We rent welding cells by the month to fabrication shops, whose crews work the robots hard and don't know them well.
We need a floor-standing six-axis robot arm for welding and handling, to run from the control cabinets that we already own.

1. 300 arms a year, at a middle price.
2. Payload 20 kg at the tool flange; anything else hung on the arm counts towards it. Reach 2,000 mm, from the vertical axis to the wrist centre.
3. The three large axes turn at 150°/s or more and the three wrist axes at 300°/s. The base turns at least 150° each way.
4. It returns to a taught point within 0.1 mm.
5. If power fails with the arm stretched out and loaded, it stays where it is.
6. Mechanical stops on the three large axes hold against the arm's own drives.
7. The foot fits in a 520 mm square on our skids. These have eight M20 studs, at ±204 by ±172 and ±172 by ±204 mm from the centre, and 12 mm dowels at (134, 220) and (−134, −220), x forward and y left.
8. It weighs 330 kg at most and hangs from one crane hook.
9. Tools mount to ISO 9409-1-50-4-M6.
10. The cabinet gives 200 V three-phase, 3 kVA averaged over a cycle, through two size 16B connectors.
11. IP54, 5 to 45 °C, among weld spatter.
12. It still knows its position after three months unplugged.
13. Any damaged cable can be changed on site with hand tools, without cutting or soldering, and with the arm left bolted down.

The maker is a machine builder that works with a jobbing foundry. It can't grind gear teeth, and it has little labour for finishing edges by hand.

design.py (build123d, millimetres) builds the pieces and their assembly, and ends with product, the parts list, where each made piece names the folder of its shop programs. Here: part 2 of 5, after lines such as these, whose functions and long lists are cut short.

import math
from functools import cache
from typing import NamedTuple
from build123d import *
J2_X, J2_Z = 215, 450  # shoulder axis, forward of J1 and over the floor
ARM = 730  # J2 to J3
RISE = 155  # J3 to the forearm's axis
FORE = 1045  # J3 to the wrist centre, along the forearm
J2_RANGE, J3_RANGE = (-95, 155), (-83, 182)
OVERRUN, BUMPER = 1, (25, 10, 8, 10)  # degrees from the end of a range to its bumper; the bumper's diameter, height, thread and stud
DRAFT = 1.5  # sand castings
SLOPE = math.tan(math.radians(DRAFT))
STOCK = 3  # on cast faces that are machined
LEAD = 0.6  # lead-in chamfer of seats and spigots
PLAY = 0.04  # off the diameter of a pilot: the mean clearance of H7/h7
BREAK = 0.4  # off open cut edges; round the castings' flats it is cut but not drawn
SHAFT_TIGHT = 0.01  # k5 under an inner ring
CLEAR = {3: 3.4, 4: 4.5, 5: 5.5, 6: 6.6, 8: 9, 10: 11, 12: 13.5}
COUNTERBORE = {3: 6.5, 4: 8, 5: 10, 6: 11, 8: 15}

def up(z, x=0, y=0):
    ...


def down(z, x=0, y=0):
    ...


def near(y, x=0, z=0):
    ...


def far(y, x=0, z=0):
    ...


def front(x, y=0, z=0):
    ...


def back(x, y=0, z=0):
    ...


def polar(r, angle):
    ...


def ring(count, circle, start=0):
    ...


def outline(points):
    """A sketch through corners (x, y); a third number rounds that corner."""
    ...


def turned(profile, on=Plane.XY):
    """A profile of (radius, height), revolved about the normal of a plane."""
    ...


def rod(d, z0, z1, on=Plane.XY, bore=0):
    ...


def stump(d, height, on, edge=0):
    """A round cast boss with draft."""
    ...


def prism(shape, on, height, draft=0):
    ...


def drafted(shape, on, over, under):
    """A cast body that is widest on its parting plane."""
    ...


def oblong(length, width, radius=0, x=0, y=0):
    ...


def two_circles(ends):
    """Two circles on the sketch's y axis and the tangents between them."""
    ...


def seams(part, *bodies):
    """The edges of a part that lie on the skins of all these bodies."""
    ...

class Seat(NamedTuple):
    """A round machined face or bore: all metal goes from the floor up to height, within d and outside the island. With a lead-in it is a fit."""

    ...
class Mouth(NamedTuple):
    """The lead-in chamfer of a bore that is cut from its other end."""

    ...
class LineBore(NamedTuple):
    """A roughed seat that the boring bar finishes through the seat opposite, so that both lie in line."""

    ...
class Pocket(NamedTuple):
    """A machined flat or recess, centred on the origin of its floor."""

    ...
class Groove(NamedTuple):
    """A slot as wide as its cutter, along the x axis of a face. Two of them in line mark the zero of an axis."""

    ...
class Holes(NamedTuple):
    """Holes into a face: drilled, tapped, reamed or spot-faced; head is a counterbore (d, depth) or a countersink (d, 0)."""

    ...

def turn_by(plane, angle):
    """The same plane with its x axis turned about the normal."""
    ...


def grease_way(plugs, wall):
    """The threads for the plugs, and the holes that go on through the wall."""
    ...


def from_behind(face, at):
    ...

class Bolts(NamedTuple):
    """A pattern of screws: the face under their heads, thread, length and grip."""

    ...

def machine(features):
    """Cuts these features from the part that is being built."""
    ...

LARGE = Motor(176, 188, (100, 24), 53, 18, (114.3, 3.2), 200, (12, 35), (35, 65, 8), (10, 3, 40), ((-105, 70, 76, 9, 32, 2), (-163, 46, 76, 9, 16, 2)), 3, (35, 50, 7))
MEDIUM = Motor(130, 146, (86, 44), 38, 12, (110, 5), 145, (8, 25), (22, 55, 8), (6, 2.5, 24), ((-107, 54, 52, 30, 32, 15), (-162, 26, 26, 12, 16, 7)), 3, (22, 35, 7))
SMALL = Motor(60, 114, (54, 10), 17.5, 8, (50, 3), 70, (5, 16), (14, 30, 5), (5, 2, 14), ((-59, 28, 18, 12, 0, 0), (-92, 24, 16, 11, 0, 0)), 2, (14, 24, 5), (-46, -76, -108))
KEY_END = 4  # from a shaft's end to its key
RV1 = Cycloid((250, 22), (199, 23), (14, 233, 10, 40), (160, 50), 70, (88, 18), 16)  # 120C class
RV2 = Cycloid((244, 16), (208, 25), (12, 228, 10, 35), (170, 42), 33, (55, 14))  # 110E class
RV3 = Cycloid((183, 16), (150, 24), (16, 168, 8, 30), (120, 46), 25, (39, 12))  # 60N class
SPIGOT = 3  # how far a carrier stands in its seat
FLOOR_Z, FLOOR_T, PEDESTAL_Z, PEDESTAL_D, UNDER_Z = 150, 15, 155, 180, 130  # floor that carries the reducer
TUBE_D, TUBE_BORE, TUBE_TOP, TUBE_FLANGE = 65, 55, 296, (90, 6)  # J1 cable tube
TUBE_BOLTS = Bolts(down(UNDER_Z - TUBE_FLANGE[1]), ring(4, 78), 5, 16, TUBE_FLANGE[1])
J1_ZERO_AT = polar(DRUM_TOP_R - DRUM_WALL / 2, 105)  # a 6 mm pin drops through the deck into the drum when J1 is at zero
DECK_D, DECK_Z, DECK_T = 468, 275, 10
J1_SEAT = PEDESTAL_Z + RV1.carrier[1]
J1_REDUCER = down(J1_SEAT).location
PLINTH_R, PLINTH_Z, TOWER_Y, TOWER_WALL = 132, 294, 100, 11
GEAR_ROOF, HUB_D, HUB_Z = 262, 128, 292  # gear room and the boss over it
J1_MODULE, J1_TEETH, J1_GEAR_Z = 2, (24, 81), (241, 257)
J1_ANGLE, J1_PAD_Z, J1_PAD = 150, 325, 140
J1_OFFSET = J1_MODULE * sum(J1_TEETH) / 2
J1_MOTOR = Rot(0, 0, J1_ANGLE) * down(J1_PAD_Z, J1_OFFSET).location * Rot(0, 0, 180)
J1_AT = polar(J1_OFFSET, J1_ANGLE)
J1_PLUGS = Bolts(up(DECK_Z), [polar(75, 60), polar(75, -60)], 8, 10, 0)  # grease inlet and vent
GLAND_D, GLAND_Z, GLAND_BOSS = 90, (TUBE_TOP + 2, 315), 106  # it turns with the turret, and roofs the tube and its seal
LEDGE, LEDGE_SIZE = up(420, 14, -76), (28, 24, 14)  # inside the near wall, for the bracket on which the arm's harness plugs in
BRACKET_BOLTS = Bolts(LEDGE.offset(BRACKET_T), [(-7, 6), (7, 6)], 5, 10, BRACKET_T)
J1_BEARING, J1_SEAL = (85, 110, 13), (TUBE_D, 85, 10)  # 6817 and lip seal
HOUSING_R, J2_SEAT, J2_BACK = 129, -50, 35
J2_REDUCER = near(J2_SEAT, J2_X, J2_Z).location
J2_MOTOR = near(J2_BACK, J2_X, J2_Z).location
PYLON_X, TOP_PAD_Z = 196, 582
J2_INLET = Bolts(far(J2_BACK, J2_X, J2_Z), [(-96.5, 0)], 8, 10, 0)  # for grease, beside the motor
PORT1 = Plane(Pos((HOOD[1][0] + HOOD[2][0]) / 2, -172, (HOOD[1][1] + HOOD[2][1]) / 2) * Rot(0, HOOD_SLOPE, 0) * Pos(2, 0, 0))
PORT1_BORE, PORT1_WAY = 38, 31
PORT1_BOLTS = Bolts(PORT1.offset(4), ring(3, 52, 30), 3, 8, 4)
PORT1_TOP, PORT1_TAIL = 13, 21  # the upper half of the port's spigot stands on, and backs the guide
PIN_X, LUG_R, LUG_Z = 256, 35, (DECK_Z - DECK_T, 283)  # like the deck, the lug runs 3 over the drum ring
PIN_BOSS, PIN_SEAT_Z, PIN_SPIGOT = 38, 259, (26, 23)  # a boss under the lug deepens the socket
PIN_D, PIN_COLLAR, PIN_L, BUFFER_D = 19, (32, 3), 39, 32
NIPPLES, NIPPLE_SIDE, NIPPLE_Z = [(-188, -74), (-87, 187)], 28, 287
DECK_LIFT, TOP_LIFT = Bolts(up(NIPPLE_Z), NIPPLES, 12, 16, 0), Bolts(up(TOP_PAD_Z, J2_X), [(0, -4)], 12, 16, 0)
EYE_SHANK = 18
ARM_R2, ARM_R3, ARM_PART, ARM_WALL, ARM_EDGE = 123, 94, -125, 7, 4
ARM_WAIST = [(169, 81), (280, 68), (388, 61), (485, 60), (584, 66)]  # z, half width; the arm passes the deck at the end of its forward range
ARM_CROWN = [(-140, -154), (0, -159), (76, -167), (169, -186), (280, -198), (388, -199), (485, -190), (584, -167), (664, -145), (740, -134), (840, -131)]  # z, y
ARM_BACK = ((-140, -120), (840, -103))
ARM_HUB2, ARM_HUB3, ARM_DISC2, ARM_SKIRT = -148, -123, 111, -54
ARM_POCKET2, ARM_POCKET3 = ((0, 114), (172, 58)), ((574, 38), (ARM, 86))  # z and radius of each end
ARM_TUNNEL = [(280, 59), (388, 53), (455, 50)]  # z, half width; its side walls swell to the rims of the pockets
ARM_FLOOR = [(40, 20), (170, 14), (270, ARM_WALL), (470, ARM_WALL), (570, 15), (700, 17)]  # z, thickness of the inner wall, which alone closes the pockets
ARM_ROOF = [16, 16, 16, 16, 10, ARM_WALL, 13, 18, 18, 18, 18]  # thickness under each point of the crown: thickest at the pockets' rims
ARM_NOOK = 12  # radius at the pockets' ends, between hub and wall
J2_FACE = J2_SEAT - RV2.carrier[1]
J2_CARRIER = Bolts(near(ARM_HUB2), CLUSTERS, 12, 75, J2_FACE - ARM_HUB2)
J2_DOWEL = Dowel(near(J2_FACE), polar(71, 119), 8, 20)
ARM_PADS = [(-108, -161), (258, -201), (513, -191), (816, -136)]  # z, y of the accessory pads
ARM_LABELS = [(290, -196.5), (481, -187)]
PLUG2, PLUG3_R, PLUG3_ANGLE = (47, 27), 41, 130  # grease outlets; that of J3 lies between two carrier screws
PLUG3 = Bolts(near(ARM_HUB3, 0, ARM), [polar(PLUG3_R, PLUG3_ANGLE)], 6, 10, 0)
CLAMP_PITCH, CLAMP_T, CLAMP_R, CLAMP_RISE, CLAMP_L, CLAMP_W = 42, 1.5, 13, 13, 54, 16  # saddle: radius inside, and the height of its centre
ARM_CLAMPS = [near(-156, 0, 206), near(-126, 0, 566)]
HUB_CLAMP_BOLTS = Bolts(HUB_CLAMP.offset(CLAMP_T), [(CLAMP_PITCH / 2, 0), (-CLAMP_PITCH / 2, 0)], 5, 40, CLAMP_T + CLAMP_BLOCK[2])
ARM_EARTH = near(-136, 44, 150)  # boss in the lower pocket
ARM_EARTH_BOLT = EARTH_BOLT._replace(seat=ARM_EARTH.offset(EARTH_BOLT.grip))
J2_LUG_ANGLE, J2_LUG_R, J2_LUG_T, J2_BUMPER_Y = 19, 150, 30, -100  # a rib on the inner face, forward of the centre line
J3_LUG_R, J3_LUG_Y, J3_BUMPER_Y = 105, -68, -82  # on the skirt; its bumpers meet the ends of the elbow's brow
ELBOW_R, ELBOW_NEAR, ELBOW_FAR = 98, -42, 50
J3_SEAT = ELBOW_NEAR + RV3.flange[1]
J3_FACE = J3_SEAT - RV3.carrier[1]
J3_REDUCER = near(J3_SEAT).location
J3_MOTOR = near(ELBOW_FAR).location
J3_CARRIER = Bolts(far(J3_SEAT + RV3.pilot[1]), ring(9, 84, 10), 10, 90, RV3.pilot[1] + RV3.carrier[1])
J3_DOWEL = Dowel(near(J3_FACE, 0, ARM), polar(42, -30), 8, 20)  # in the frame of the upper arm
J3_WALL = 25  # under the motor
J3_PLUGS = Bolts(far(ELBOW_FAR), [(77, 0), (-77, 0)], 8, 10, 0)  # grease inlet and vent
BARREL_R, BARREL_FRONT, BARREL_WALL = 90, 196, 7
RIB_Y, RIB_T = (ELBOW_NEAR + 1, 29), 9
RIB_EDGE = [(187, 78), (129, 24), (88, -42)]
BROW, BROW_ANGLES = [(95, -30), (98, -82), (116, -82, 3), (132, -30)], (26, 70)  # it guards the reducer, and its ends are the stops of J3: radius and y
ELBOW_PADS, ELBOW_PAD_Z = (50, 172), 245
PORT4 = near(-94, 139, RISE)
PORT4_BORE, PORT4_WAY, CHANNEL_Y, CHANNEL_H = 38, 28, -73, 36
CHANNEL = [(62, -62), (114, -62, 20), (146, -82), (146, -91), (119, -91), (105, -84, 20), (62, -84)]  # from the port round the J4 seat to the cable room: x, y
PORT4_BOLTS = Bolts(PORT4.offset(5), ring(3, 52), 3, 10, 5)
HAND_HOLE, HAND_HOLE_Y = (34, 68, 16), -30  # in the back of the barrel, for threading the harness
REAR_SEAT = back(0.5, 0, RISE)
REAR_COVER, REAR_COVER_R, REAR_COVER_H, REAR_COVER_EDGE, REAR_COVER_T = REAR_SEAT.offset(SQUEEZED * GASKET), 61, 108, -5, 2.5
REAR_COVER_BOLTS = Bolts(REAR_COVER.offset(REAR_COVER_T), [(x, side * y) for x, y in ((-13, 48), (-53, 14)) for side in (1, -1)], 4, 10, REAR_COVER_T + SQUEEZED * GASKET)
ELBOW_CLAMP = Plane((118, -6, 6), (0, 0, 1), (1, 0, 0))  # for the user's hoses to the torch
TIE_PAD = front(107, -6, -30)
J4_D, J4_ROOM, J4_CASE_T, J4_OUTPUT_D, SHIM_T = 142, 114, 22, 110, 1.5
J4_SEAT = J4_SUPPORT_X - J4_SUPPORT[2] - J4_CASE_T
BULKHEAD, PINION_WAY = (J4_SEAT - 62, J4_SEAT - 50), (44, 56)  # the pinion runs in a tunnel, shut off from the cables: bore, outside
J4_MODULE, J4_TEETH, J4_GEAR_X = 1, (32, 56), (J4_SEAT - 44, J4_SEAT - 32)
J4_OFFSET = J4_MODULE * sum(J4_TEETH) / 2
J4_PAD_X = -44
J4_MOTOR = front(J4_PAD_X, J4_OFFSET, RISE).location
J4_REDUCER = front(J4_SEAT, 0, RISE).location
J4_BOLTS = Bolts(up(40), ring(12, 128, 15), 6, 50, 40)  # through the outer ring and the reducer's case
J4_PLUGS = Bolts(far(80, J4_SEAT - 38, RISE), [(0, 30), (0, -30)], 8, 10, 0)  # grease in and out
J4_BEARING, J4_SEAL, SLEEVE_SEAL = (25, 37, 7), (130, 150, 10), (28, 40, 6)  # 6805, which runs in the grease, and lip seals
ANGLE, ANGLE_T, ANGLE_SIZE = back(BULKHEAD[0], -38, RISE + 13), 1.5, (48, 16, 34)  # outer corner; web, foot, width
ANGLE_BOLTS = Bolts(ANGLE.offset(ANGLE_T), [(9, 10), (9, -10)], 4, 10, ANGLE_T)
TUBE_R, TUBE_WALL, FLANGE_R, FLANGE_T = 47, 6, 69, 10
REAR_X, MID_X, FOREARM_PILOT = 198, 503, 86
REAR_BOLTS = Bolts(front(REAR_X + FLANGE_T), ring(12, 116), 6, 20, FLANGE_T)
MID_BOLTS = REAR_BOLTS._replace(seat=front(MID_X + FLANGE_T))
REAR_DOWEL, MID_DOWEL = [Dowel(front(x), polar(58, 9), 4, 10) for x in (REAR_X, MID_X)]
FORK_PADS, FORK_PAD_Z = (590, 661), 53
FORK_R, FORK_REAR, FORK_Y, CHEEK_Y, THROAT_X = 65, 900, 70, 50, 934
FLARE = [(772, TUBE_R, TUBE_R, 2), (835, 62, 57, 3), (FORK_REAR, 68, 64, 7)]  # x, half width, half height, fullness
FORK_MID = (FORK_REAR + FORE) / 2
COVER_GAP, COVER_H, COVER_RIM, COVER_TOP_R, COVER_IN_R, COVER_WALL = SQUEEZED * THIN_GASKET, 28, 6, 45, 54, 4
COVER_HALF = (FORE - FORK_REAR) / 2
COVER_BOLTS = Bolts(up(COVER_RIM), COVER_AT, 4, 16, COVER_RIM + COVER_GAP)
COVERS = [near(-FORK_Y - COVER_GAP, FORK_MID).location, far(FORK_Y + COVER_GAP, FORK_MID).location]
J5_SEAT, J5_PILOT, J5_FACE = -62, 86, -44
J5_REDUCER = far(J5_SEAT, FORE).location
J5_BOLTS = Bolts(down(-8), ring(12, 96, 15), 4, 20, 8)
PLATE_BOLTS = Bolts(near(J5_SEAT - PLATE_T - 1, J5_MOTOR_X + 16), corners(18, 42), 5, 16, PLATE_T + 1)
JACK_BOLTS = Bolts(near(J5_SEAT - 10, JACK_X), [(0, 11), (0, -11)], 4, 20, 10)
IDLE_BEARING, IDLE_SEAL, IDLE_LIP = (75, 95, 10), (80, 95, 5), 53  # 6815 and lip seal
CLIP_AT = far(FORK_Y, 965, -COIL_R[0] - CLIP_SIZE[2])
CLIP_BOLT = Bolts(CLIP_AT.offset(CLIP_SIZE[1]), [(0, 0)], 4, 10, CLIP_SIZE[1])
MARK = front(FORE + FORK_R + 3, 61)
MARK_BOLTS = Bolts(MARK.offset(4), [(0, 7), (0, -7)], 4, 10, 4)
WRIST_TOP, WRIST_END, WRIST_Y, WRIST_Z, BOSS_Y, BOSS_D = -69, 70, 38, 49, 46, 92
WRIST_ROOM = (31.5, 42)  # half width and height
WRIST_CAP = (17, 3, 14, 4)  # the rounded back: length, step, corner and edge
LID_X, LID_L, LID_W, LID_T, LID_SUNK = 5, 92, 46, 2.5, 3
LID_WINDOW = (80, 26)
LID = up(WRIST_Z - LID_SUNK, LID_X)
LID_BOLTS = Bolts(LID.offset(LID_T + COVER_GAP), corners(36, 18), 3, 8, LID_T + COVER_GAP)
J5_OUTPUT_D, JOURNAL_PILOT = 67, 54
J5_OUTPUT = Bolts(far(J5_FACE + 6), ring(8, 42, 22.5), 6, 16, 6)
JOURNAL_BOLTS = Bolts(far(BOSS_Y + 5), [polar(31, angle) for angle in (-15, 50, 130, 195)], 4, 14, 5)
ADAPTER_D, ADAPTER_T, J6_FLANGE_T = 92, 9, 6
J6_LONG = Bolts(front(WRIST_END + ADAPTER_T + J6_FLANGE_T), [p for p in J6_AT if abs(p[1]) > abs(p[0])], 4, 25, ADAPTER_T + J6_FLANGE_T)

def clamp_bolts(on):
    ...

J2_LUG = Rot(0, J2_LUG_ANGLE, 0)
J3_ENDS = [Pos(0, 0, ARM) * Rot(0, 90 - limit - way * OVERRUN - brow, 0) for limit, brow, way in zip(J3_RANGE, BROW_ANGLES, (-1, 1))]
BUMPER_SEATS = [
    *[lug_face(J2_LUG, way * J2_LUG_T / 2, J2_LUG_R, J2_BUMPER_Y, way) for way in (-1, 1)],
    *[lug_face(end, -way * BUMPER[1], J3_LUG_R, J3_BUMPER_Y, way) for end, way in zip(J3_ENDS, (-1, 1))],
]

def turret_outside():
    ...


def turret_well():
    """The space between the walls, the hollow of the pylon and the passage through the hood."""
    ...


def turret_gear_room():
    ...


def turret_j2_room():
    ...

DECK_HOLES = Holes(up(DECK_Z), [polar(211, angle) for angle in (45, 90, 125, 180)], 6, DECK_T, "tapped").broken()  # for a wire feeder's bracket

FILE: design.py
TURRET_CUTS = {
    "drilled": [DECK_HOLES, PORT1_BOLTS.tapped(), J1_PLUGS.tapped(DECK_Z - GEAR_ROOF), BRACKET_BOLTS.tapped(LEDGE_SIZE[2])],
    "underside": [
        Seat(down(J1_SEAT), 262, STOCK),
        Seat(down(J1_SEAT + RV1.pilot[1] + 2), RV1.pilot[0], RV1.pilot[1] + 2, lead=1),
        Seat(down(GEAR_ROOF + 1), J1_BEARING[1] + 14, 2),
        Seat(down(GEAR_ROOF + J1_BEARING[2] + 1), J1_BEARING[1], J1_BEARING[2], lead=1),  # H7: the outer ring slides in with the reducer, and floats
        Seat(down(GEAR_ROOF + J1_BEARING[2] + 4), 101, 3),
        RV1.bolts().placed(J1_REDUCER).tapped(),
        Seat(down(PIN_SEAT_Z, PIN_X), PIN_BOSS + 4, STOCK),
        Seat(down(LUG_Z[1] + 1, PIN_X), PIN_SPIGOT[0], LUG_Z[1] + 1 - PIN_SEAT_Z, lead=LEAD),
    ],
    "top": [
        Pocket(Plane(Rot(0, 0, J1_ANGLE) * up(J1_PAD_Z, J1_OFFSET).location), J1_PAD + 4, J1_PAD + 4, STOCK, 10),
        Seat(up(J1_PAD_Z - MEDIUM.pilot[1] - 1, *J1_AT), MEDIUM.pilot[0], MEDIUM.pilot[1] + 1, lead=LEAD),
        Seat(up(GLAND_Z[0]), GLAND_D, J1_PAD_Z - GLAND_Z[0]),
        Seat(up(HUB_Z - J1_SEAL[2]), J1_SEAL[1], GLAND_Z[0] - HUB_Z + J1_SEAL[2], lead=LEAD),
        Seat(up(GEAR_ROOF + 10), TUBE_D + 7, 10),
        MEDIUM.bolts().placed(J1_MOTOR).tapped(),
        Pocket(up(TOP_PAD_Z, J2_X, (J2_SEAT + J2_BACK) / 2), 44, 90, STOCK),
        TOP_LIFT._replace(length=EYE_SHANK).tapped(),
        Holes(up(TOP_PAD_Z, J2_X), [(0, -33)], 8, 15, "tapped", False, (17, 5)),
        Groove(turn_by(up(TOP_PAD_Z, J2_X, J2_SEAT + 3), 90), 9),  # zero of J2
        Holes(up(DECK_Z), [J1_ZERO_AT], 6, DECK_T, "reamed"),
        *[Pocket(up(NIPPLE_Z, *at), 34, 34, STOCK) for at in NIPPLES],
        DECK_LIFT.tapped(NIPPLE_Z - DECK_Z + DECK_T),
    ],
    "reducer side": [
        Seat(near(J2_SEAT, J2_X, J2_Z), 2 * HOUSING_R, STOCK),
        Seat(near(J2_SEAT + RV2.pilot[1] + 2, J2_X, J2_Z), RV2.pilot[0], RV2.pilot[1] + 2, lead=1),
        Seat(near(J2_BACK + STOCK + 1, J2_X, J2_Z), LARGE.pilot[0], J2_BACK),
        RV2.bolts().placed(J2_REDUCER).tapped(),
        Pocket(near(-TOWER_Y + 2, -20, 354), 56, 22, 4, 3),
    ],
    "motor side": [
        Seat(far(J2_BACK, J2_X, J2_Z), 2 * HOUSING_R, STOCK),
        Mouth(far(J2_BACK, J2_X, J2_Z), LARGE.pilot[0]),
        LARGE.bolts().placed(J2_MOTOR).tapped(),
        *grease_way(J2_INLET, J2_BACK + 1),
        Pocket(far(DECK_D / 2 - 3, 0, DECK_Z - DECK_T / 2), 90, 20, 8),  # where the gate was
    ],
}


def make_turret():
    with BuildPart() as part:
        add(turret_outside())
        for room in (turret_well(), turret_gear_room(), turret_j2_room()):
            add(room, mode=Mode.SUBTRACT)
        for features in TURRET_CUTS.values():
            machine(features)
    return part.part


def arm_outline(y, inset):
    """The upper arm from the side: two hubs and a waist."""
    (x2, z2), (x3, z3) = polar(ARM_R2 - inset, 14), polar(ARM_R3 - inset, -13)
    with BuildSketch(near(y)) as sketch:
        with BuildLine():
            for side in (1, -1):
                ways = [(side * polar(1, 104)[0], polar(1, 104)[1]), (side * polar(1, 77)[0], polar(1, 77)[1])]
                Spline((side * x2, z2), *[(side * (half - inset), z) for z, half in ARM_WAIST], (side * x3, ARM + z3), tangents=ways)
            ThreePointArc((x2, z2), (0, inset - ARM_R2), (-x2, z2))
            ThreePointArc((x3, ARM + z3), (0, ARM + ARM_R3 - inset), (-x3, ARM + z3))
        make_face()
    return sketch.sketch


def arm_slab(roof):
    """All that lies between the flat inner face and the crowned outer face, less a roof of these thicknesses."""
    with BuildPart() as part:
        with BuildSketch(front(-150)):
            with BuildLine():
                crown = Spline(*[(y + thick, z) for (z, y), thick in zip(ARM_CROWN, roof)])
                Polyline(crown @ 1, *[(y, z) for z, y in ARM_BACK[::-1]], crown @ 0)
            make_face()
        extrude(amount=300, dir=(1, 0, 0))
    return part.part


@cache
def arm_outside():
    with BuildPart() as part:
        loft([arm_outline(ARM_PART + way, abs(way) * math.tan(math.radians(1.1))) for way in (-85, 0, 30)], ruled=True)
        add(arm_slab([0] * len(ARM_CROWN)), mode=Mode.INTERSECT)
        fillet([e for face in part.faces() if abs(face.normal_at().Y) > 0.8 for e in face.edges()], ARM_EDGE)
        deck = turned([(0, 0), (DECK_D / 2 + 1, 0), (DECK_D / 2 + 1, DECK_Z), (DECK_D / 2 - 9, DECK_Z + 10), (0, DECK_Z + 10)])
        add(deck.moved(Rot(0, -J2_RANGE[1] - 4 * OVERRUN, 0) * Pos(-J2_X, 0, -J2_Z)), mode=Mode.SUBTRACT)  # the inner edge clears the deck while the bumper gives
        add(arm_lugs())
        add(stump(RV2.pilot[0] + 2, J2_FACE + SPIGOT + STOCK - ARM_PART, far(ARM_PART)))
        add(stump(2 * ARM_R3 - 10, ARM_SKIRT + STOCK - ARM_PART, far(ARM_PART, 0, ARM), 4))
        add(stump(RV3.pilot[0] + 1, ARM_SKIRT - J3_FACE - SPIGOT + 1, near(ARM_SKIRT + STOCK + 1, 0, ARM), 3), mode=Mode.SUBTRACT)
        add(arm_hub_hollow(), mode=Mode.SUBTRACT)
        add(stump(60, 46, near(J3_FACE + SPIGOT + STOCK + 1, 0, ARM), 8), mode=Mode.SUBTRACT)
        for z, y in ARM_LABELS:
            add(prism(oblong(56, 22, 3), near(y, 0, z), 10, -DRAFT), mode=Mode.SUBTRACT)
        add(arm_pads())
        add(prism(oblong(56, 26, 8), far(ARM_CLAMPS[0].origin.Y + 9, 0, ARM_CLAMPS[0].origin.Z), 45, -DRAFT), mode=Mode.SUBTRACT)
    return part.part


def arm_lugs():
    """For the bumpers of J2 and J3."""
    root, half = ARM_PART + 4, BUMPER[0] / 2 + 2
    thick, on = J2_LUG_T + 2 * SLOPE * (J2_BUMPER_Y - root), Plane(J2_LUG * far(root).location)
    rib = prism(oblong(thick, 70, 2, 0, 35 - BUMPER[0] / 2 - J2_LUG_R), on, J2_BUMPER_Y + BUMPER[0] / 2 - root, DRAFT)
    back = BUMPER[1] - SLOPE * (J3_BUMPER_Y - root)
    (a, b), (d, c) = ([(end * Pos(-way * back, 0, r)).position for r in (ARM_R3 - 14, J3_LUG_R + half)] for end, way in zip(J3_ENDS, (-1, 1)))
    high = J3_LUG_Y - root
    bevel = turned([(0, 0), (J3_LUG_R + 3 + high, 0), (J3_LUG_R + 3, high), (0, high)], far(root, 0, ARM))  # clears the elbow's barrel
    return [rib, prism(outline([(a.X, -a.Z), (b.X, -b.Z, 2), (c.X, -c.Z, 2), (d.X, -d.Z)]), far(root), high + 1, DRAFT) & bevel]


def arm_hub_hollow():
    """Three lobes between the clusters, inside the carrier's O-ring."""
    with BuildPart() as part:
        with BuildSketch(near(J2_FACE + SPIGOT + STOCK + 1)) as lobes:
            with PolarLocations(30, 3, 30):
                SlotOverall(92, 50)
            fillet(lobes.vertices().sort_by_distance((0, 0, 0))[:3], 14)
        extrude(amount=38, taper=DRAFT)
        fillet(part.edges().group_by(Axis.Y)[0], 6)
    return part.part


@cache
def arm_pads():
    with BuildPart() as part:
        for z, y in ARM_PADS:
            add(prism(oblong(64, 20 if 0 < z < ARM else 18, 5), near(y + (14 if 0 < z < ARM else 16), 0, z if z < ARM else z - 1.5), 16 if 0 < z < ARM else 18, DRAFT))
    return part.part


def arm_back(z):
    """The y of the flat inner face."""
    (z0, y0), (z1, y1) = ARM_BACK
    return y0 + (y1 - y0) * (z - z0) / (z1 - z0)


@cache
def arm_room():
    """The two pockets and the tunnel between them."""
    rows = [ARM_POCKET2[1], *ARM_TUNNEL, ARM_POCKET3[0]]
    with BuildPart() as part:
        with BuildSketch(near(-100)) as plan:
            add([two_circles(ARM_POCKET2), two_circles(ARM_POCKET3), outline([*[(half, z) for z, half in rows], *[(-half, z) for z, half in rows[::-1]]])])
            Circle(ARM_DISC2, mode=Mode.SUBTRACT)
            with Locations((0, ARM)):
                Circle(ARM_POCKET3[1][1] + 0.5, mode=Mode.SUBTRACT)
            offset(amount=-ARM_NOOK)
            offset(amount=ARM_NOOK)
        extrude(plan.sketch, 110)
        add(arm_slab(ARM_ROOF), mode=Mode.INTERSECT)
        floor = [(arm_back(z) - thick, z, 60) for z, thick in ARM_FLOOR]
        add(prism(outline([floor[0][:2], *floor[1:-1], floor[-1][:2], (-90, floor[-1][1]), (-90, floor[0][1])]), front(-150), 300), mode=Mode.SUBTRACT)
        add(prism(two_circles(ARM_POCKET2), near(ARM_HUB2 - 2), 55))
        add(prism(two_circles(ARM_POCKET3), near(ARM_HUB3), 60))
        for on in ARM_CLAMPS:
            add(prism(oblong(74, 44, 10), near(-105, 0, on.origin.Z), -105 - on.origin.Y), mode=Mode.SUBTRACT)
        add(arm_pads(), mode=Mode.SUBTRACT)
        add(rod(18, -14, 2, ARM_EARTH), mode=Mode.SUBTRACT)
    return part.part


ARM_CUTS = {
    "drilled": [clamp_bolts(on).tapped(depth) for on, depth in zip(ARM_CLAMPS, (9, 19))],
    "outer side": [
        Seat(near(ARM_HUB2), 192, 2, lead=BREAK),
        J2_CARRIER.clear(),
        *[Pocket(near(y, 0, z), 70, 26, STOCK) for z, y in ARM_PADS],
        *[Holes(near(y, 0, z), [(-22, 0), (0, 0), (22, 0)], 5, 6, "tapped", False).broken() for z, y in ARM_PADS],
        Holes(near(ARM_HUB2), [PLUG2], 6, 26, "tapped"),
        *grease_way(PLUG3, J3_FACE - ARM_HUB3),
        HUB_CLAMP_BOLTS.tapped(),
        Holes(ARM_EARTH.offset(2), [(0, 0)], 20, 2, "spot-faced"),
        ARM_EARTH_BOLT.tapped(),
    ],
    "inner side": [
        Seat(far(J2_FACE + SPIGOT), RV2.pilot[0] + 6, STOCK),
        Seat(far(J2_FACE), RV2.carrier[0], SPIGOT, lead=LEAD),
        Seat(far(ARM_SKIRT, 0, ARM), 2 * ARM_R3, STOCK),
        Seat(far(J3_FACE + SPIGOT, 0, ARM), RV3.pilot[0] + 6, ARM_SKIRT - J3_FACE - SPIGOT),
        Seat(far(J3_FACE, 0, ARM), RV3.carrier[0], SPIGOT, lead=LEAD),
        J3_CARRIER.placed(Pos(0, 0, ARM)).tapped(),
        J2_DOWEL.slot(),
        J3_DOWEL.slot(),
        Groove(Plane(turn_by(far(J3_FACE, 0, ARM), -PLUG3_ANGLE).location * Pos(PLUG3_R - 7, 0)), 20, 6, 3),  # from the hub's hollow to its grease outlet
        Groove(turn_by(far(J2_FACE + SPIGOT, 0, RV2.pilot[0] / 2 - 2), 90), 12),  # zero of J2
        Groove(far(ARM_SKIRT, 10 - ARM_R3, ARM), 16),  # zero of J3
    ],
    "bumpers": [Bolts(seat, [(0, 0)], *BUMPER[2:], 0).tapped() for seat in BUMPER_SEATS],
}


def make_upper_arm():
    with BuildPart() as part:
        add(arm_outside())
        add(arm_room(), mode=Mode.SUBTRACT)
        for features in ARM_CUTS.values():
            machine(features)
    return part.part


@cache
def elbow_barrel():
    nose = BARREL_FRONT + STOCK
    with BuildPart() as part:
        add(turned([(0, -5), (64, -1, 6), (BARREL_R, 44, 80), (BARREL_R, 168, 60), (81, nose, 3), (0, nose)], front(0, 0, RISE)))
        add([turned([(0, 1.5), (8.5, 1.5), (17, 10), (0, 10)], Plane(place)) for place in J4_PLUGS.places()], mode=Mode.SUBTRACT)  # dimples for the grease plugs
    return part.part


@cache
def elbow_ring():
    return turned([(0, ELBOW_NEAR - STOCK), (ELBOW_R - 0.5, ELBOW_NEAR - STOCK, 4), (ELBOW_R + 0.7, 0), (ELBOW_R - 0.7, ELBOW_FAR + STOCK, 7), (0, ELBOW_FAR + STOCK)], far(0))


@cache
def elbow_pads():
    """For the clamp of the user's hoses and a cable tie."""
    with BuildPart() as part:
        for on, length in ((ELBOW_CLAMP, CLAMP_L + 2), (TIE_PAD, 14)):
            add(drafted(oblong(34, length, 3, on.origin.X - 15, on.origin.Z), near(0), 17, 5))
    return part.part

@cache
def elbow_outside():
    web = prism(oblong(156, 160, 0, 108, 42), near(RIB_Y[1]), RIB_Y[1] - RIB_Y[0])
    with BuildPart() as part:
        add([elbow_barrel(), web])
        fillet([e for e in seams(part.part, elbow_barrel(), web) if abs((e @ 0).X - (e @ 1).X) > 0.01], 25)
        with BuildSketch() as sweep:
            with BuildLine():
                ThreePointArc(*RIB_EDGE)
                Polyline(RIB_EDGE[2], (RIB_EDGE[2][0], -50), (RIB_EDGE[0][0], -50), RIB_EDGE[0])
            make_face()
        for way in (80, -80):
            add(prism(sweep.sketch, near(0), way, -DRAFT), mode=Mode.SUBTRACT)
        add(elbow_barrel())
        for x in ELBOW_PADS:
            pad = prism(outline([(12, -46, 11), (13.5, 0, 100), (12, 46, 11), (-12, 46, 11), (-13.5, 0, 100), (-12, -46, 11)]), up(ELBOW_PAD_Z - 44, x), 50)
            pad &= drafted(oblong(40, 120, 0, x, ELBOW_PAD_Z + STOCK - 60), near(0), 50, 50)
            add(pad)
            fillet(seams(part.part, elbow_barrel(), pad), 4)
        boss = stump(68, -PORT4.origin.Y + STOCK - 60, PORT4.offset(60 + PORT4.origin.Y))
        add(boss)
        fillet(seams(part.part, elbow_barrel(), boss), 4)
        add(elbow_ring())
        add(elbow_pads())
        start, end = BROW_ANGLES
        with BuildPart():
            with BuildSketch(Plane(Rot(0, 5 - start, 0))):
                add(outline(BROW))
            revolve(axis=Axis((0, 0, 0), (0, -1, 0)), revolution_arc=end - start + 10)
            add(prism(outline([(0, 0), polar(220, start - 1), polar(220, end + 1)]), near(-28), 56, 2.3), mode=Mode.INTERSECT)
        pad = oblong(40 - J4_PAD_X + STOCK, 68, 5, (40 + J4_PAD_X - STOCK) / 2, RISE)
        add(drafted(pad, near(0), 1, J4_OFFSET + 33))
        add(prism(outline([(-8.3, 0.5), (1, -8.8), (1, 0.5)]), up(RISE - 33), 66))  # a bevel on which the cover's seat runs out
    return part.part


@cache
def elbow_gap():
    """The recess between the two ribs, round the pads of the harness clamp."""
    with BuildPart() as part:
        add(prism(outline([(70, -50), (190, -50), (190, 90), (70, 90)]), near(RIB_Y[1] - RIB_T), RIB_Y[1] - RIB_Y[0] - 2 * RIB_T))
        add([elbow_ring(), elbow_barrel()], mode=Mode.SUBTRACT)
        add(elbow_pads(), mode=Mode.SUBTRACT)
    return part.part


@cache
def elbow_room():
    """Cable room, passage from the port, gear room and the pinion's tunnel."""
    r, axis, (bore, outside) = BARREL_R - BARREL_WALL, front(0, 0, RISE), PINION_WAY
    with BuildPart() as part:
        add(turned([(0, 9), (54, 9, 10), (r, 55, 40), (r, BULKHEAD[0], 6), (0, BULKHEAD[0])], axis))
        add(rod(2 * ELBOW_R + 4, -100, 100, far(0)), mode=Mode.SUBTRACT)
        add(prism(oblong(2 * outside, outside, outside / 2, J4_OFFSET + outside / 2), axis, BULKHEAD[1]), mode=Mode.SUBTRACT)
        with BuildPart():
            add(prism(outline(CHANNEL), up(RISE - CHANNEL_H / 2), CHANNEL_H))
            fillet(edges().filter_by(Plane.XY), 3)
        wide, rough = J4_D / 2 - STOCK, J4_BEARING[1] / 2 - STOCK
        add(turned([(0, BULKHEAD[0] - 6), (13, BULKHEAD[0] - 6), (13, BULKHEAD[1]), (J4_ROOM / 2, BULKHEAD[1], 4), (J4_ROOM / 2, J4_SEAT + STOCK), (wide, J4_SEAT + STOCK), (wide, BARREL_FRONT + 10), (0, BARREL_FRONT + 10)], axis))
        # The cone at the tunnel's end leads the pinion's bearing into its seat.
        add(turned([(0, J4_PAD_X - 10), (bore / 2, J4_PAD_X - 10), (bore / 2, BULKHEAD[0] - 6), (rough, BULKHEAD[0] + 5), (rough, BULKHEAD[1] + 6), (0, BULKHEAD[1] + 6)], front(0, J4_OFFSET, RISE)))
    return part.part


@cache
def elbow_j3_room():
    wide, mid, narrow = RV3.flange[0] / 2 - STOCK, RV3.pilot[0] / 2 - STOCK, MEDIUM.pilot[0] / 2 - STOCK
    return turned([(0, ELBOW_NEAR - 10), (wide, ELBOW_NEAR - 10), (wide, J3_SEAT - STOCK), (mid, J3_SEAT - STOCK), (mid, 0), (86, 8, 5), (86, ELBOW_FAR - J3_WALL, 4), (narrow, ELBOW_FAR - J3_WALL), (narrow, ELBOW_FAR + 10), (0, ELBOW_FAR + 10)], far(0))


ELBOW_CUTS = {
    "reducer side": [
        Seat(near(ELBOW_NEAR), 2 * ELBOW_R + 2, 44),
        Seat(near(J3_SEAT), RV3.flange[0] + 1, RV3.flange[1]),
        Seat(near(J3_SEAT + RV3.pilot[1] + 5), RV3.pilot[0], RV3.pilot[1] + 5, lead=1),
        Seat(near(ELBOW_FAR + STOCK + 1), MEDIUM.pilot[0], J3_WALL + 6),
        RV3.bolts().placed(J3_REDUCER).tapped(),
        Seat(PORT4, 72, STOCK),
        Holes(PORT4, [(0, 0)], PORT4_BORE, 8),
        PORT4_BOLTS.tapped(),
        Groove(near(ELBOW_NEAR, 3 - ELBOW_R), 12),  # zero of J3
    ],
    "motor side": [
        Seat(far(ELBOW_FAR), 2 * ELBOW_R, 30),
        Mouth(far(ELBOW_FAR), MEDIUM.pilot[0]),
        MEDIUM.bolts().placed(J3_MOTOR).tapped(),
        *grease_way(J3_PLUGS, J3_WALL + 1),
        *[Seat(Plane(place), 18, 10) for place in J4_PLUGS.places()],
        *grease_way(J4_PLUGS, 37),
    ],
    "front": [
        Seat(front(BARREL_FRONT, 0, RISE), 170, STOCK),
        Seat(front(BARREL_FRONT - J4_SEAL[2], 0, RISE), J4_SEAL[1], J4_SEAL[2], lead=LEAD),
        Seat(front(J4_SEAT, 0, RISE), J4_D, BARREL_FRONT - J4_SEAL[2] - J4_SEAT, lead=LEAD),
        Seat(front(BULKHEAD[1] - 1, 0, RISE), 48, 2),
        Seat(front(BULKHEAD[1] - 1 - SLEEVE_SEAL[2], 0, RISE), SLEEVE_SEAL[1], SLEEVE_SEAL[2], lead=LEAD),
        Seat(front(BULKHEAD[0] - 1, 0, RISE), 32, 6),
        Seat(front(BULKHEAD[0] - 1, J4_OFFSET, RISE), J4_BEARING[1] - 0.4, J4_SEAT - BULKHEAD[0] + 1),
        Pocket(ELBOW_CLAMP, 62, 32, 3),
        clamp_bolts(ELBOW_CLAMP).tapped(),
        Pocket(Plane(TIE_PAD.location * Pos(0, -1.5)), 32, 18, ELBOW_CLAMP.origin.X - TIE_PAD.origin.X + 1),
        Holes(*from_behind(ANGLE.offset(BULKHEAD[0] - BULKHEAD[1]), ANGLE_BOLTS.at), ANGLE_BOLTS.d, BULKHEAD[1] - BULKHEAD[0], "tapped"),
    ],
    "rear": [
        Pocket(back(J4_PAD_X, 38, RISE), 90, 76, STOCK),
        Seat(back(J4_PAD_X + 5, J4_OFFSET, RISE), SMALL.pilot[0], 5, lead=LEAD),
        SMALL.bolts().placed(J4_MOTOR).tapped(),
        LineBore(back(BULKHEAD[1] + 1, J4_OFFSET, RISE), J4_BEARING[1], BULKHEAD[1] - BULKHEAD[0] + 2),  # H7: the bearing floats, and comes out with the motor
        Pocket(back(REAR_SEAT.origin.X, -37, RISE + 8), 70, REAR_COVER_H + 18, 6, 10),
        Pocket(back(13, HAND_HOLE_Y, RISE), *HAND_HOLE[:2], 13, HAND_HOLE[2]),
    ],
    "top": [
        *[Pocket(up(ELBOW_PAD_Z, x), 32, 100, STOCK) for x in ELBOW_PADS],
        Holes(up(ELBOW_PAD_Z), [(x, y) for x in ELBOW_PADS for y in (-34, 34)], 6, 8, "tapped", False).broken(),
        Groove(up(ELBOW_PAD_Z, ELBOW_PADS[1]), 34, 4, 3),  # zero of J4
    ],
    "drilled": [J4_BOLTS.placed(J4_REDUCER).tapped(), REAR_COVER_BOLTS.tapped(13), Holes(TIE_PAD, [(-5, 0), (5, 0)], 4, 7, "tapped", False).broken()],
}


def make_elbow_housing():
    with BuildPart() as part:
        add(elbow_outside())
        for room in (elbow_gap(), elbow_room(), elbow_j3_room()):
            add(room, mode=Mode.SUBTRACT)
        for features in ELBOW_CUTS.values():
            machine(features)
    return part.part


def zero_lug(x):
    """The lugs on the two middle flanges meet when the fork sits square."""
    return prism(oblong(8, 14, 2, x), up(FLANGE_R - 4), 9, DRAFT)


def flange_back(x, way):
    """From the rim of a forearm flange down its drafted back to the tube."""
    return [(FLANGE_R, x + 0.5 * way, 1), (TUBE_R, x + 2.5 * way, 4)]


@cache
def rear_forearm_outside():
    rear, mid = flange_back(REAR_X + FLANGE_T + 0.5, 1), flange_back(MID_X - FLANGE_T + 0.5, -1)
    with BuildPart() as part:
        add(turned([(0, REAR_X - STOCK), (FLANGE_R, REAR_X - STOCK), *rear, *mid[::-1], (FLANGE_R, MID_X + STOCK), (0, MID_X + STOCK)], front(0)))
        add(zero_lug(MID_X - 5))
    return part.part


@cache
def rear_forearm_room():
    return rod(2 * (TUBE_R - TUBE_WALL - 1), REAR_X - 10, MID_X + 10, front(0))


REAR_FOREARM_CUTS = {
    "rear": [
        Seat(back(REAR_X), 2 * FLANGE_R + 4, STOCK),
        Seat(back(REAR_X + SPIGOT + 1), FOREARM_PILOT, SPIGOT + 1, lead=LEAD),
        REAR_BOLTS.reverse()._replace(depth=FLANGE_T + 3),
        REAR_DOWEL.slot(),
        Holes(back(REAR_X, 0, FLANGE_R - 3), [(0, 0)], 3, FLANGE_T + 1),  # zero of J4
    ],
    "front": [
        Seat(front(MID_X), 2 * FLANGE_R + 12, STOCK),
        Seat(front(MID_X - SPIGOT - 1), FOREARM_PILOT, SPIGOT + 1, lead=LEAD),
        MID_BOLTS.tapped(FLANGE_T + 2),
        MID_DOWEL.tight(),
    ],
    "mouths": [MID_BOLTS.tapped().exits(FLANGE_T + 1)],
}
REAR_BACK_FACE = Seat(REAR_BOLTS.seat, 2 * FLANGE_R + 4, 6, 2 * TUBE_R + 5)


def make_rear_forearm():
    with BuildPart() as part:
        add(rear_forearm_outside())
        add(rear_forearm_room(), mode=Mode.SUBTRACT)
        for features in (*REAR_FOREARM_CUTS.values(), [REAR_BACK_FACE]):
            machine(features)
    return part.part


def flare(inset, rows):
    """The throat of the fork: a loft from the round tube to a nearly square box."""
    sections = []
    for x, wide, high, full in rows:
        unit = [[math.copysign(abs(v) ** (2 / full), v) for v in polar(1, 15 * k + 7.5)] for k in range(24)]
        points = [Vector(x, (wide - inset) * y, (high - inset) * z) for y, z in unit]
        sections.append(Wire([Edge.make_spline(points, periodic=True, parameters=list(range(25)))]))
    return Solid.make_loft(sections)


@cache
def fork_outside():
    end, neck = MID_X - SPIGOT - STOCK, FLARE[0][0] + 30
    with BuildPart() as part:
        add(turned([(0, end), (FOREARM_PILOT / 2 + STOCK, end), (FOREARM_PILOT / 2 + STOCK, MID_X - STOCK), (FLANGE_R, MID_X - STOCK), *flange_back(MID_X + FLANGE_T + 0.5, 1), (TUBE_R, neck), (0, neck)], front(0)))
        add(flare(0, [(FLARE[0][0] - 8, TUBE_R - 1, TUBE_R - 1, 2), *FLARE[1:]]))
        add(prism(oblong(FORE - FORK_REAR + 2 * FORK_R, 2 * FORK_R, FORK_R, FORK_MID), near(FORK_Y + STOCK), 2 * (FORK_Y + STOCK)))
        throat = oblong(400, 2 * CHEEK_Y - 1, 10, THROAT_X + 200)
        for way in (1, -1):
            add(prism(throat, up(0), way * (FORK_R + 1), -1), mode=Mode.SUBTRACT)
        add(zero_lug(MID_X + 5))
        add(drafted(oblong(14, 15, 2, MARK.origin.X - 5, MARK.origin.Y - 1), up(0), 12, 12))
        for x in FORK_PADS:
            pad = prism(oblong(50, 22, 11), Plane((x, 0, 30), (0, 1, 0), (0, 0, 1)), FORK_PAD_Z + 2 - 30, DRAFT)
            add(pad)
            fillet(seams(part.part, rod(2 * TUBE_R, MID_X, FORE, front(0)), pad), 3)
    return part.part


@cache
def fork_room():
    r = TUBE_R - TUBE_WALL - 1
    with BuildPart() as part:
        add(rod(2 * r, MID_X - 12, FLARE[0][0] + 30, front(0)))
        add(flare(TUBE_WALL + 1, [(FLARE[0][0] - 8, TUBE_R - 1, TUBE_R - 1, 2), *FLARE[1:], (THROAT_X - 7, *FLARE[2][1:])]))
        add(prism(oblong(500, 2 * CHEEK_Y + 2, 0, 700), up(-FORK_R), 2 * FORK_R), mode=Mode.INTERSECT)
        with BuildSketch(near(0)):  # the J5 motor goes in here with its plugs and their leads on
            add(oblong(100, 68, 4, 876))
            add(oblong(FORE - FORK_REAR + 104, 104, 52, FORK_MID), mode=Mode.INTERSECT)
        extrude(amount=FORK_Y + 10)
        add(prism(outline([(846, 0, 20), (860, 34, 8), (885, 48, 8), (926, 48, 4), (926, -48, 4), (885, -48, 8), (860, -34, 8)]), near(FORK_Y + 10), FORK_Y + 10))
        with BuildSketch(far(CHEEK_Y + 7)):
            add(oblong(FORE - FORK_REAR, 96, 6, FORK_MID + 10))
            with Locations((FORE, 0)):
                Circle(IDLE_BEARING[1] / 2 + 9, mode=Mode.SUBTRACT)
            add(oblong(18, 44, 8, CLIP_AT.origin.X, -CLIP_AT.origin.Z + 6), mode=Mode.SUBTRACT)
        extrude(amount=FORK_Y + 3 - CHEEK_Y)
    return part.part


@cache
def fork_eyes():
    return rod(J5_PILOT - 2 * STOCK, -FORK_Y - 10, FORK_Y + 10, far(0, FORE))


FORK_CUTS = {
    "drive side": [
        Pocket(near(-FORK_Y, FORK_MID), 290, 140, STOCK),
        Pocket(near(J5_SEAT, FORK_MID), FORE - FORK_REAR + 2 * COVER_IN_R + 1, 2 * COVER_IN_R + 1, J5_SEAT + FORK_Y, COVER_IN_R + 0.5),
        Seat(near(-CHEEK_Y + 2, FORE), J5_PILOT - 0.4, 2 - CHEEK_Y - J5_SEAT),
        Mouth(near(J5_SEAT, FORE), J5_PILOT),
        J5_BOLTS.placed(J5_REDUCER).tapped(13),
        COVER_BOLTS.placed(COVERS[0]).tapped(),
        PLATE_BOLTS.tapped(12),
        JACK_BOLTS.tapped(13),
    ],
    "idle side": [
        Pocket(far(FORK_Y, FORK_MID), 290, 140, STOCK),
        Seat(far(IDLE_LIP, FORE), IDLE_BEARING[1], FORK_Y - IDLE_LIP, lead=LEAD),  # H7: the outer ring floats
        Seat(far(CHEEK_Y - 2, FORE), IDLE_SEAL[0] + 8, IDLE_LIP - CHEEK_Y + 2),
        LineBore(far(J5_SEAT - 1, FORE), J5_PILOT, 3 - CHEEK_Y - J5_SEAT),
        COVER_BOLTS.placed(COVERS[1]).tapped(),
        CLIP_BOLT.tapped(),
    ],
    "flange": [
        Seat(back(MID_X - SPIGOT), FOREARM_PILOT + 10, STOCK),
        Seat(back(MID_X), 2 * FLANGE_R + 12, SPIGOT, FOREARM_PILOT - PLAY, LEAD),
        MID_BOLTS.reverse()._replace(depth=FLANGE_T + 3),
        MID_DOWEL.slot(),
    ],
    "top": [
        *[Pocket(up(FORK_PAD_Z, x), 28, 56, STOCK) for x in FORK_PADS],
        Holes(up(FORK_PAD_Z), [(x, y) for x in FORK_PADS for y in (-15, 15)], 5, 7, "tapped", False).broken(),
    ],
    "nose": [Pocket(MARK, 26, 36, 2), MARK_BOLTS.tapped()],
}
FORK_BACK_FACE = REAR_BACK_FACE._replace(floor=MID_BOLTS.seat)


def make_fork():
    with BuildPart() as part:
        add(fork_outside())
        add([fork_room(), fork_eyes()], mode=Mode.SUBTRACT)
        for features in (*FORK_CUTS.values(), [FORK_BACK_FACE]):
            machine(features)
    return part.part


def cover_body(rim, top, z0, z1, z2):
    """A dished body with round ends: an upright rim, a bevel and a flat top."""
    with BuildPart() as part:
        loft([up(z) * oblong(2 * (COVER_HALF + r), 2 * r, r) for z, r in ((z0, rim), (z1, rim - (z1 - z0) * SLOPE), (z2, top))], ruled=True)
        fillet(part.edges().group_by(Axis.Z)[-1], 10)
    return part.part


@cache
def side_cover_outside():
    return cover_body(FORK_R + 0.2, COVER_TOP_R, -2, COVER_RIM, COVER_H)


@cache
def side_cover_room():
    return cover_body(COVER_IN_R + 0.2, COVER_TOP_R - 4, -3, COVER_RIM + 3, COVER_H - COVER_WALL)


SIDE_COVER_CUTS = {
    "inside": [Pocket(down(0), 290, 140, 2)],
    "outside": [COVER_BOLTS._replace(grip=COVER_RIM).clear(12), Holes(up(COVER_RIM + 12), [(40, 60), (-40, -60)], 4, COVER_RIM + 12, "tapped", head=(7, 10))],
}


def make_side_cover():
    with BuildPart() as part:
        add(side_cover_outside())
        add(side_cover_room(), mode=Mode.SUBTRACT)
        for features in SIDE_COVER_CUTS.values():
            machine(features)
    return part.part


@cache
def wrist_outside():
    end, z, (length, step, radius, edge) = WRIST_END + 2 + STOCK, WRIST_Z + 0.5, WRIST_CAP
    with BuildPart() as part:
        add(drafted(oblong(end - WRIST_TOP - length, 2 * z, 1.5, (end + WRIST_TOP + length) / 2), near(0), WRIST_Y, WRIST_Y))
        cap = drafted(oblong(3 * length, 2 * (z - step), radius, WRIST_TOP + 1.5 * length), near(0), WRIST_Y - 1, WRIST_Y - 1)
        add(cap.fillet(edge, [e for face in cap.faces().filter_by(Axis.Y) for e in face.edges()]))
        for on in (near(WRIST_Y - 2), far(2 - WRIST_Y)):
            add(stump(BOSS_D + 3.5, BOSS_Y + WRIST_Y, on))
    return part.part


@cache
def wrist_room():
    y, z = WRIST_ROOM
    nose = WRIST_END + 12
    with BuildPart() as part:
        add(prism(outline([(WRIST_TOP + 6, z - 13), (WRIST_TOP + 19, z), (52, z), (52, y), (nose, y), (nose, -y), (52, -y), (52, -z), (WRIST_TOP + 19, -z), (WRIST_TOP + 6, 13 - z)]), near(y), 2 * y))
        add(rod(2 * ADAPTER_D, 52, nose, front(0), ADAPTER_D - 7), mode=Mode.SUBTRACT)  # leaves a land for the adapter's sealant
        add(prism(oblong(23, z - 1, 3, 0, z / 2), front(40), nose - 40))
        add(prism(oblong(*LID_WINDOW, 5, LID_X), up(z - 4), 20))
        add(prism(oblong(46, 24, 8, -4, 24), near(y + 9.5), 14))
        add(rod(JOURNAL_PILOT - 2 * STOCK, 0, BOSS_Y + 10, far(0)))
    return part.part


WRIST_CUTS = {
    "drive side": [
        Seat(near(-BOSS_Y), BOSS_D + 8, STOCK),
        Seat(near(J5_FACE), J5_OUTPUT_D, BOSS_Y + J5_FACE, lead=LEAD),
        J5_OUTPUT.reverse()._replace(depth=J5_OUTPUT.grip + 7),
    ],
    "idle side": [
        Seat(far(BOSS_Y), BOSS_D + 8, STOCK),
        Seat(far(WRIST_ROOM[0] - 1), JOURNAL_PILOT, BOSS_Y - WRIST_ROOM[0] + 1, lead=LEAD),
        JOURNAL_BOLTS.tapped(),
        Holes(J5_OUTPUT.seat.offset(7), J5_OUTPUT.at, COUNTERBORE[6], 7, "spot-faced"),
        Groove(far(WRIST_Y, WRIST_END - 5), 18),  # it faces the notch of the zero mark when J5 is at zero
    ],
    "end": [
        Pocket(front(WRIST_END + 2), 90, 110, STOCK),
        Seat(front(WRIST_END), ADAPTER_D, 2, lead=LEAD),
        J6_LONG.tapped(),
    ],
    "lid": [Pocket(LID, LID_L + 0.6, LID_W + 0.6, LID_SUNK + 1, 5.3), LID_BOLTS.tapped(5)],
}


def make_wrist_body():
    with BuildPart() as part:
        add(wrist_outside())
        add(wrist_room(), mode=Mode.SUBTRACT)
        for features in WRIST_CUTS.values():
            machine(features)
    return part.part


# ================================================================ turned pieces: z is the axis, and the profiles are (radius, z)
def spur(module, teeth, backlash):
    """Involute teeth of 20 degrees, the first on +x."""
    pitch = module * teeth / 2
    base, tip, root = pitch * math.cos(math.radians(20)), pitch + module, pitch - 1.25 * module
    involute = lambda r: math.sqrt((r / base) ** 2 - 1) - math.acos(base / r)
    half = lambda r: math.degrees((math.pi / 2 - backlash) / teeth + involute(pitch) - involute(max(r, base)))
    foot = root + 0.35 * module
    flank = [(root, half(foot) + math.degrees(0.33 * module / root)), *[(r, half(r)) for r in (foot + (tip - foot) * k / 4 for k in range(5))]]
    edges = []
    for k in range(teeth):
        angle, step = 360 * k / teeth, 360 / teeth
        left, right = ([polar(r, angle + side * a) for r, a in flank] for side in (-1, 1))
        edges += [Edge.make_spline([Vector(p) for p in points]) for points in (left, right)]
        edges.append(Edge.make_three_point_arc(left[-1], polar(tip, angle), right[-1]))
        edges.append(Edge.make_three_point_arc(right[0], polar(root, angle + step / 2), polar(root, angle + step - flank[0][1])))
    return Face(Wire(edges))


def tooth_gaps(module, teeth, backlash, z0, z1):
    """What the hob takes from a blank."""
    with BuildPart() as gaps:
        add(rod(module * (teeth + 6), z0, z1))
        add(prism(spur(module, teeth, backlash), up(z0), z1 - z0), mode=Mode.SUBTRACT)
    return gaps.part


def key_reach(motor):
    return motor.shaft[0] / 2 + motor.key[1] + 0.3


def keyway(motor, z0, z1):
    return prism(oblong(key_reach(motor), motor.key[0], 0, key_reach(motor) / 2), up(z0), z1 - z0)


def tip_r(module, teeth):
    return module * (teeth + 2) / 2


# J1's gears are case-hardened after hobbing and then ground in their bores; their backlash has room for the quench
# J4's gears are of quenched and tempered steel, and are hobbed last on their finished bores
J1_BACKLASH, J4_BACKLASH = 0.05, 0.04  # modules, off each tooth
J1_CASE, J1_HRC = 0.4, 60

TUBE_L = TUBE_TOP - UNDER_Z
TUBE_GROOVE = (10, 3.15, 2)  # for its O-ring: z, width, depth
CABLE_TUBE = (
    [(TUBE_FLANGE[0] / 2 - 0.5, -TUBE_FLANGE[1]), (TUBE_FLANGE[0] / 2, 0.5 - TUBE_FLANGE[1]), (TUBE_FLANGE[0] / 2, 0), ((TUBE_D - PLAY) / 2, 0), ((TUBE_D - PLAY) / 2, TUBE_L - 3), (TUBE_D / 2 - 1, TUBE_L)],
    [(TUBE_BORE / 2 + 2, -TUBE_FLANGE[1]), (TUBE_BORE / 2, 2 - TUBE_FLANGE[1]), (TUBE_BORE / 2, TUBE_L - 2), (TUBE_BORE / 2 + 2, TUBE_L)],
)
CABLE_TUBE_HOLES = TUBE_BOLTS.seen_from(Pos(0, 0, UNDER_Z)).clear()


def blank(profiles):
    """A turned blank from its outer and inner profile, both with z rising."""
    outer, inner = profiles
    return turned([*outer, *inner[::-1]])


def make_cable_tube():
    with BuildPart() as part:
        add(blank(CABLE_TUBE))
        z, width, depth = TUBE_GROOVE
        add(rod(TUBE_D + 2, z, z + width, bore=TUBE_D - 2 * depth), mode=Mode.SUBTRACT)
        machine([CABLE_TUBE_HOLES])
    return part.part


J1_FACE_W, J1_WHEEL_BORE = J1_GEAR_Z[1] - J1_GEAR_Z[0], 92
J1_WHEEL_AT = Rot(0, 0, J1_ANGLE + 180) * Pos(0, 0, J1_GEAR_Z[0])
J1_WHEEL_BOLTS = Bolts(up(J1_FACE_W - 6.5), ring(6, 112), 6, 16, J1_FACE_W - 6.5)


def wheel_blank(r, bore, width):
    return [(r - 0.5, 0), (r, 0.5), (r, width - 0.5), (r - 0.5, width)], [(bore / 2 + LEAD, 0), (bore / 2, LEAD), (bore / 2, width - LEAD), (bore / 2 + LEAD, width)]


J1_WHEEL = wheel_blank(tip_r(J1_MODULE, J1_TEETH[1]), J1_WHEEL_BORE, J1_FACE_W)


def make_j1_wheel():
    with BuildPart() as part:
        add(blank(J1_WHEEL))
        add(tooth_gaps(J1_MODULE, J1_TEETH[1], J1_BACKLASH, 0, J1_FACE_W), mode=Mode.SUBTRACT)
        machine([J1_WHEEL_BOLTS.clear(6.5)])
    return part.part


# The pinions stand in the frames of their motors.
J1_PINION_Z = (22, J1_PAD_Z - J1_GEAR_Z[1] - 2, J1_PAD_Z - J1_GEAR_Z[0] + 2)  # hub end, teeth from, teeth to
J1_PINION_BOLT = Bolts(up(J1_PINION_Z[2] - 9), [(0, 0)], 8, 40, J1_PINION_Z[2] - 9 - MEDIUM.shaft[1])
J1_UNDERCUT = (2 * key_reach(MEDIUM) + 0.8, MEDIUM.shaft[1] - KEY_END, MEDIUM.shaft[1])  # the slotting tool runs out in it: diameter, from, to


def pinion_blank():
    (end, start, top), tip, bore, seat = J1_PINION_Z, tip_r(J1_MODULE, J1_TEETH[0]), MEDIUM.shaft[0] / 2, J1_PINION_BOLT.seat.origin.Z
    outer = [(18.5, end), (19, end + 0.5), (19, start), (tip - 0.5, start), (tip, start + 0.5), (tip, top - 0.5), (tip - 0.5, top)]
    inner = [(bore + LEAD, end), (bore, end + LEAD), (bore, MEDIUM.shaft[1]), (CLEAR[8] / 2, MEDIUM.shaft[1]), (CLEAR[8] / 2, seat), (COUNTERBORE[8] / 2, seat), (COUNTERBORE[8] / 2, top)]
    return outer, inner


J1_PINION = pinion_blank()


def make_j1_pinion():
    with BuildPart() as part:
        add(blank(J1_PINION))
        add(tooth_gaps(J1_MODULE, J1_TEETH[0], J1_BACKLASH, *J1_PINION_Z[1:]), mode=Mode.SUBTRACT)
        add([rod(*J1_UNDERCUT), keyway(MEDIUM, J1_PINION_Z[0], J1_UNDERCUT[1])], mode=Mode.SUBTRACT)
    return part.part


STOP_PIN = (
    [(PIN_D / 2 - 1, -PIN_L), (PIN_D / 2, 1 - PIN_L), (PIN_D / 2, -PIN_COLLAR[1] - 2), (PIN_D / 2 + 2, -PIN_COLLAR[1]), (PIN_COLLAR[0] / 2, -PIN_COLLAR[1]), (PIN_COLLAR[0] / 2, 0),
     ((PIN_SPIGOT[0] - PLAY) / 2, 0), ((PIN_SPIGOT[0] - PLAY) / 2, PIN_SPIGOT[1] - LEAD), (PIN_SPIGOT[0] / 2 - LEAD, PIN_SPIGOT[1])],
    [(0, -PIN_L), (0, PIN_SPIGOT[1])],
)
PIN_AT = Pos(PIN_X, 0, PIN_SEAT_Z)
PIN_BOLT = Bolts(up(LUG_Z[1] + 3, PIN_X), [(0, 0)], 12, 20, LUG_Z[1] + 3 - PIN_SEAT_Z - PIN_SPIGOT[1])  # it draws the collar up to its seat; under the housing it takes a stub bit in a ring spanner


def make_stop_pin():
    with BuildPart() as part:
        add(blank(STOP_PIN))
        machine([PIN_BOLT.seen_from(PIN_AT).tapped()])
    return part.part


TURRET_PORT = (
    [(PORT1_BORE / 2 - 1.5, -3), (PORT1_BORE / 2 - 1, -2.5), (PORT1_BORE / 2 - 1, 0), (30.5, 0), (30.5, 3.5), (30, 4), (20, 4), (20, PORT1_TAIL - 0.5), (19.5, PORT1_TAIL)],
    [(PORT1_WAY / 2 + 1, -3), (PORT1_WAY / 2, -2), (PORT1_WAY / 2, PORT1_TAIL - 1), (PORT1_WAY / 2 + 1, PORT1_TAIL)],
)
TURRET_PORT_CUTS = [Pocket(up(PORT1_TOP, 15), 30, 70, PORT1_TAIL - PORT1_TOP), PORT1_BOLTS.seen_from(PORT1.location).clear()]
ELBOW_PORT_NECK, ELBOW_PORT_NOSE = (37, 5, 15), 5  # diameter, from, to; radius
ELBOW_PORT = (
    [(30.5, 0), (31, 0.5), (31, 4.5), (30.5, 5), (22, 5), (22, 34 - ELBOW_PORT_NOSE), (22 - ELBOW_PORT_NOSE, 34)],
    [(PORT4_WAY / 2 + 3.5, 0), (PORT4_WAY / 2, 10), (PORT4_WAY / 2, 33), (PORT4_WAY / 2 + 1, 34)],
)


def make_turret_port():
    with BuildPart() as part:
        add(blank(TURRET_PORT))
        machine(TURRET_PORT_CUTS)
    return part.part


def make_elbow_port():
    with BuildPart() as part:
        (*body, (r, _), (_, top)), bore = ELBOW_PORT
        add(blank(([*body, (r, top, ELBOW_PORT_NOSE)], bore)))
        add(rod(50, *ELBOW_PORT_NECK[1:], bore=ELBOW_PORT_NECK[0]), mode=Mode.SUBTRACT)
        machine([PORT4_BOLTS.seen_from(PORT4.location).clear()])
    return part.part


SLEEVE_D, SLEEVE_BORE, SLEEVE_X, HOLLOW_SHAFT = SLEEVE_SEAL[0], 23, BULKHEAD[0] - 4, (48, 32)
J4_FACE_W = J4_GEAR_X[1] - J4_GEAR_X[0]

J4_WHEEL_AT = front(J4_GEAR_X[0], 0, RISE).location * Rot(0, 0, 180 / J4_TEETH[1])
J4_WHEEL_BOLTS = Bolts(down(0), ring(6, 40), 3, 16, J4_FACE_W - 2)
J4_WHEEL = (
    wheel_blank(tip_r(J4_MODULE, J4_TEETH[1]), 0, J4_FACE_W)[0],
    [(HOLLOW_SHAFT[1] / 2, 0), (HOLLOW_SHAFT[1] / 2, J4_FACE_W - 2), (HOLLOW_SHAFT[0] / 2, J4_FACE_W - 2), (HOLLOW_SHAFT[0] / 2, J4_FACE_W - 0.4), (HOLLOW_SHAFT[0] / 2 + 0.4, J4_FACE_W)],
)


def make_j4_wheel():
    with BuildPart() as part:
        add(blank(J4_WHEEL))
        add(tooth_gaps(J4_MODULE, J4_TEETH[1], J4_BACKLASH, 0, J4_FACE_W), mode=Mode.SUBTRACT)
        machine([J4_WHEEL_BOLTS.clear()])
    return part.part


J4_PINION_Z = (8, J4_GEAR_X[0] - 1 - J4_PAD_X, J4_GEAR_X[1] + 1 - J4_PAD_X)  # hub end, teeth from, teeth to
J4_BEARING_Z = BULKHEAD[0] + 3 - J4_PAD_X
J4_SET_SCREW = Holes(back(-12, 0, 19), [(0, 0)], 4, 6, "tapped")
J4_UNDERCUT = (2 * key_reach(SMALL) + 0.6, SMALL.shaft[1] - 3, SMALL.shaft[1] + 3)  # the slotting tool runs out in it: diameter, from, to


def pinion_shaft_blank():
    (end, start, top), tip, bore = J4_PINION_Z, tip_r(J4_MODULE, J4_TEETH[0]), SMALL.shaft[0] / 2
    seat, shoulder, deep = (J4_BEARING[0] + SHAFT_TIGHT) / 2, J4_BEARING_Z + J4_BEARING[2], J4_UNDERCUT[2]
    outer = [(11.5, end), (12, end + 0.5), (12, J4_BEARING_Z - 2), (seat, J4_BEARING_Z - 1), (seat, shoulder), (14, shoulder), (14, start), (tip - 0.5, start), (tip, start + 0.5), (tip, top - 0.5), (tip - 0.5, top)]
    return outer, [(bore + LEAD, end), (bore, end + LEAD), (bore, deep), (0, deep), (0, top)]


J4_PINION = pinion_shaft_blank()


def make_j4_pinion():
    with BuildPart() as part:
        add(blank(J4_PINION))
        add(tooth_gaps(J4_MODULE, J4_TEETH[0], J4_BACKLASH, *J4_PINION_Z[1:]), mode=Mode.SUBTRACT)
        add([rod(*J4_UNDERCUT), keyway(SMALL, J4_PINION_Z[0], J4_UNDERCUT[1])], mode=Mode.SUBTRACT)
        machine([J4_SET_SCREW])
    return part.part
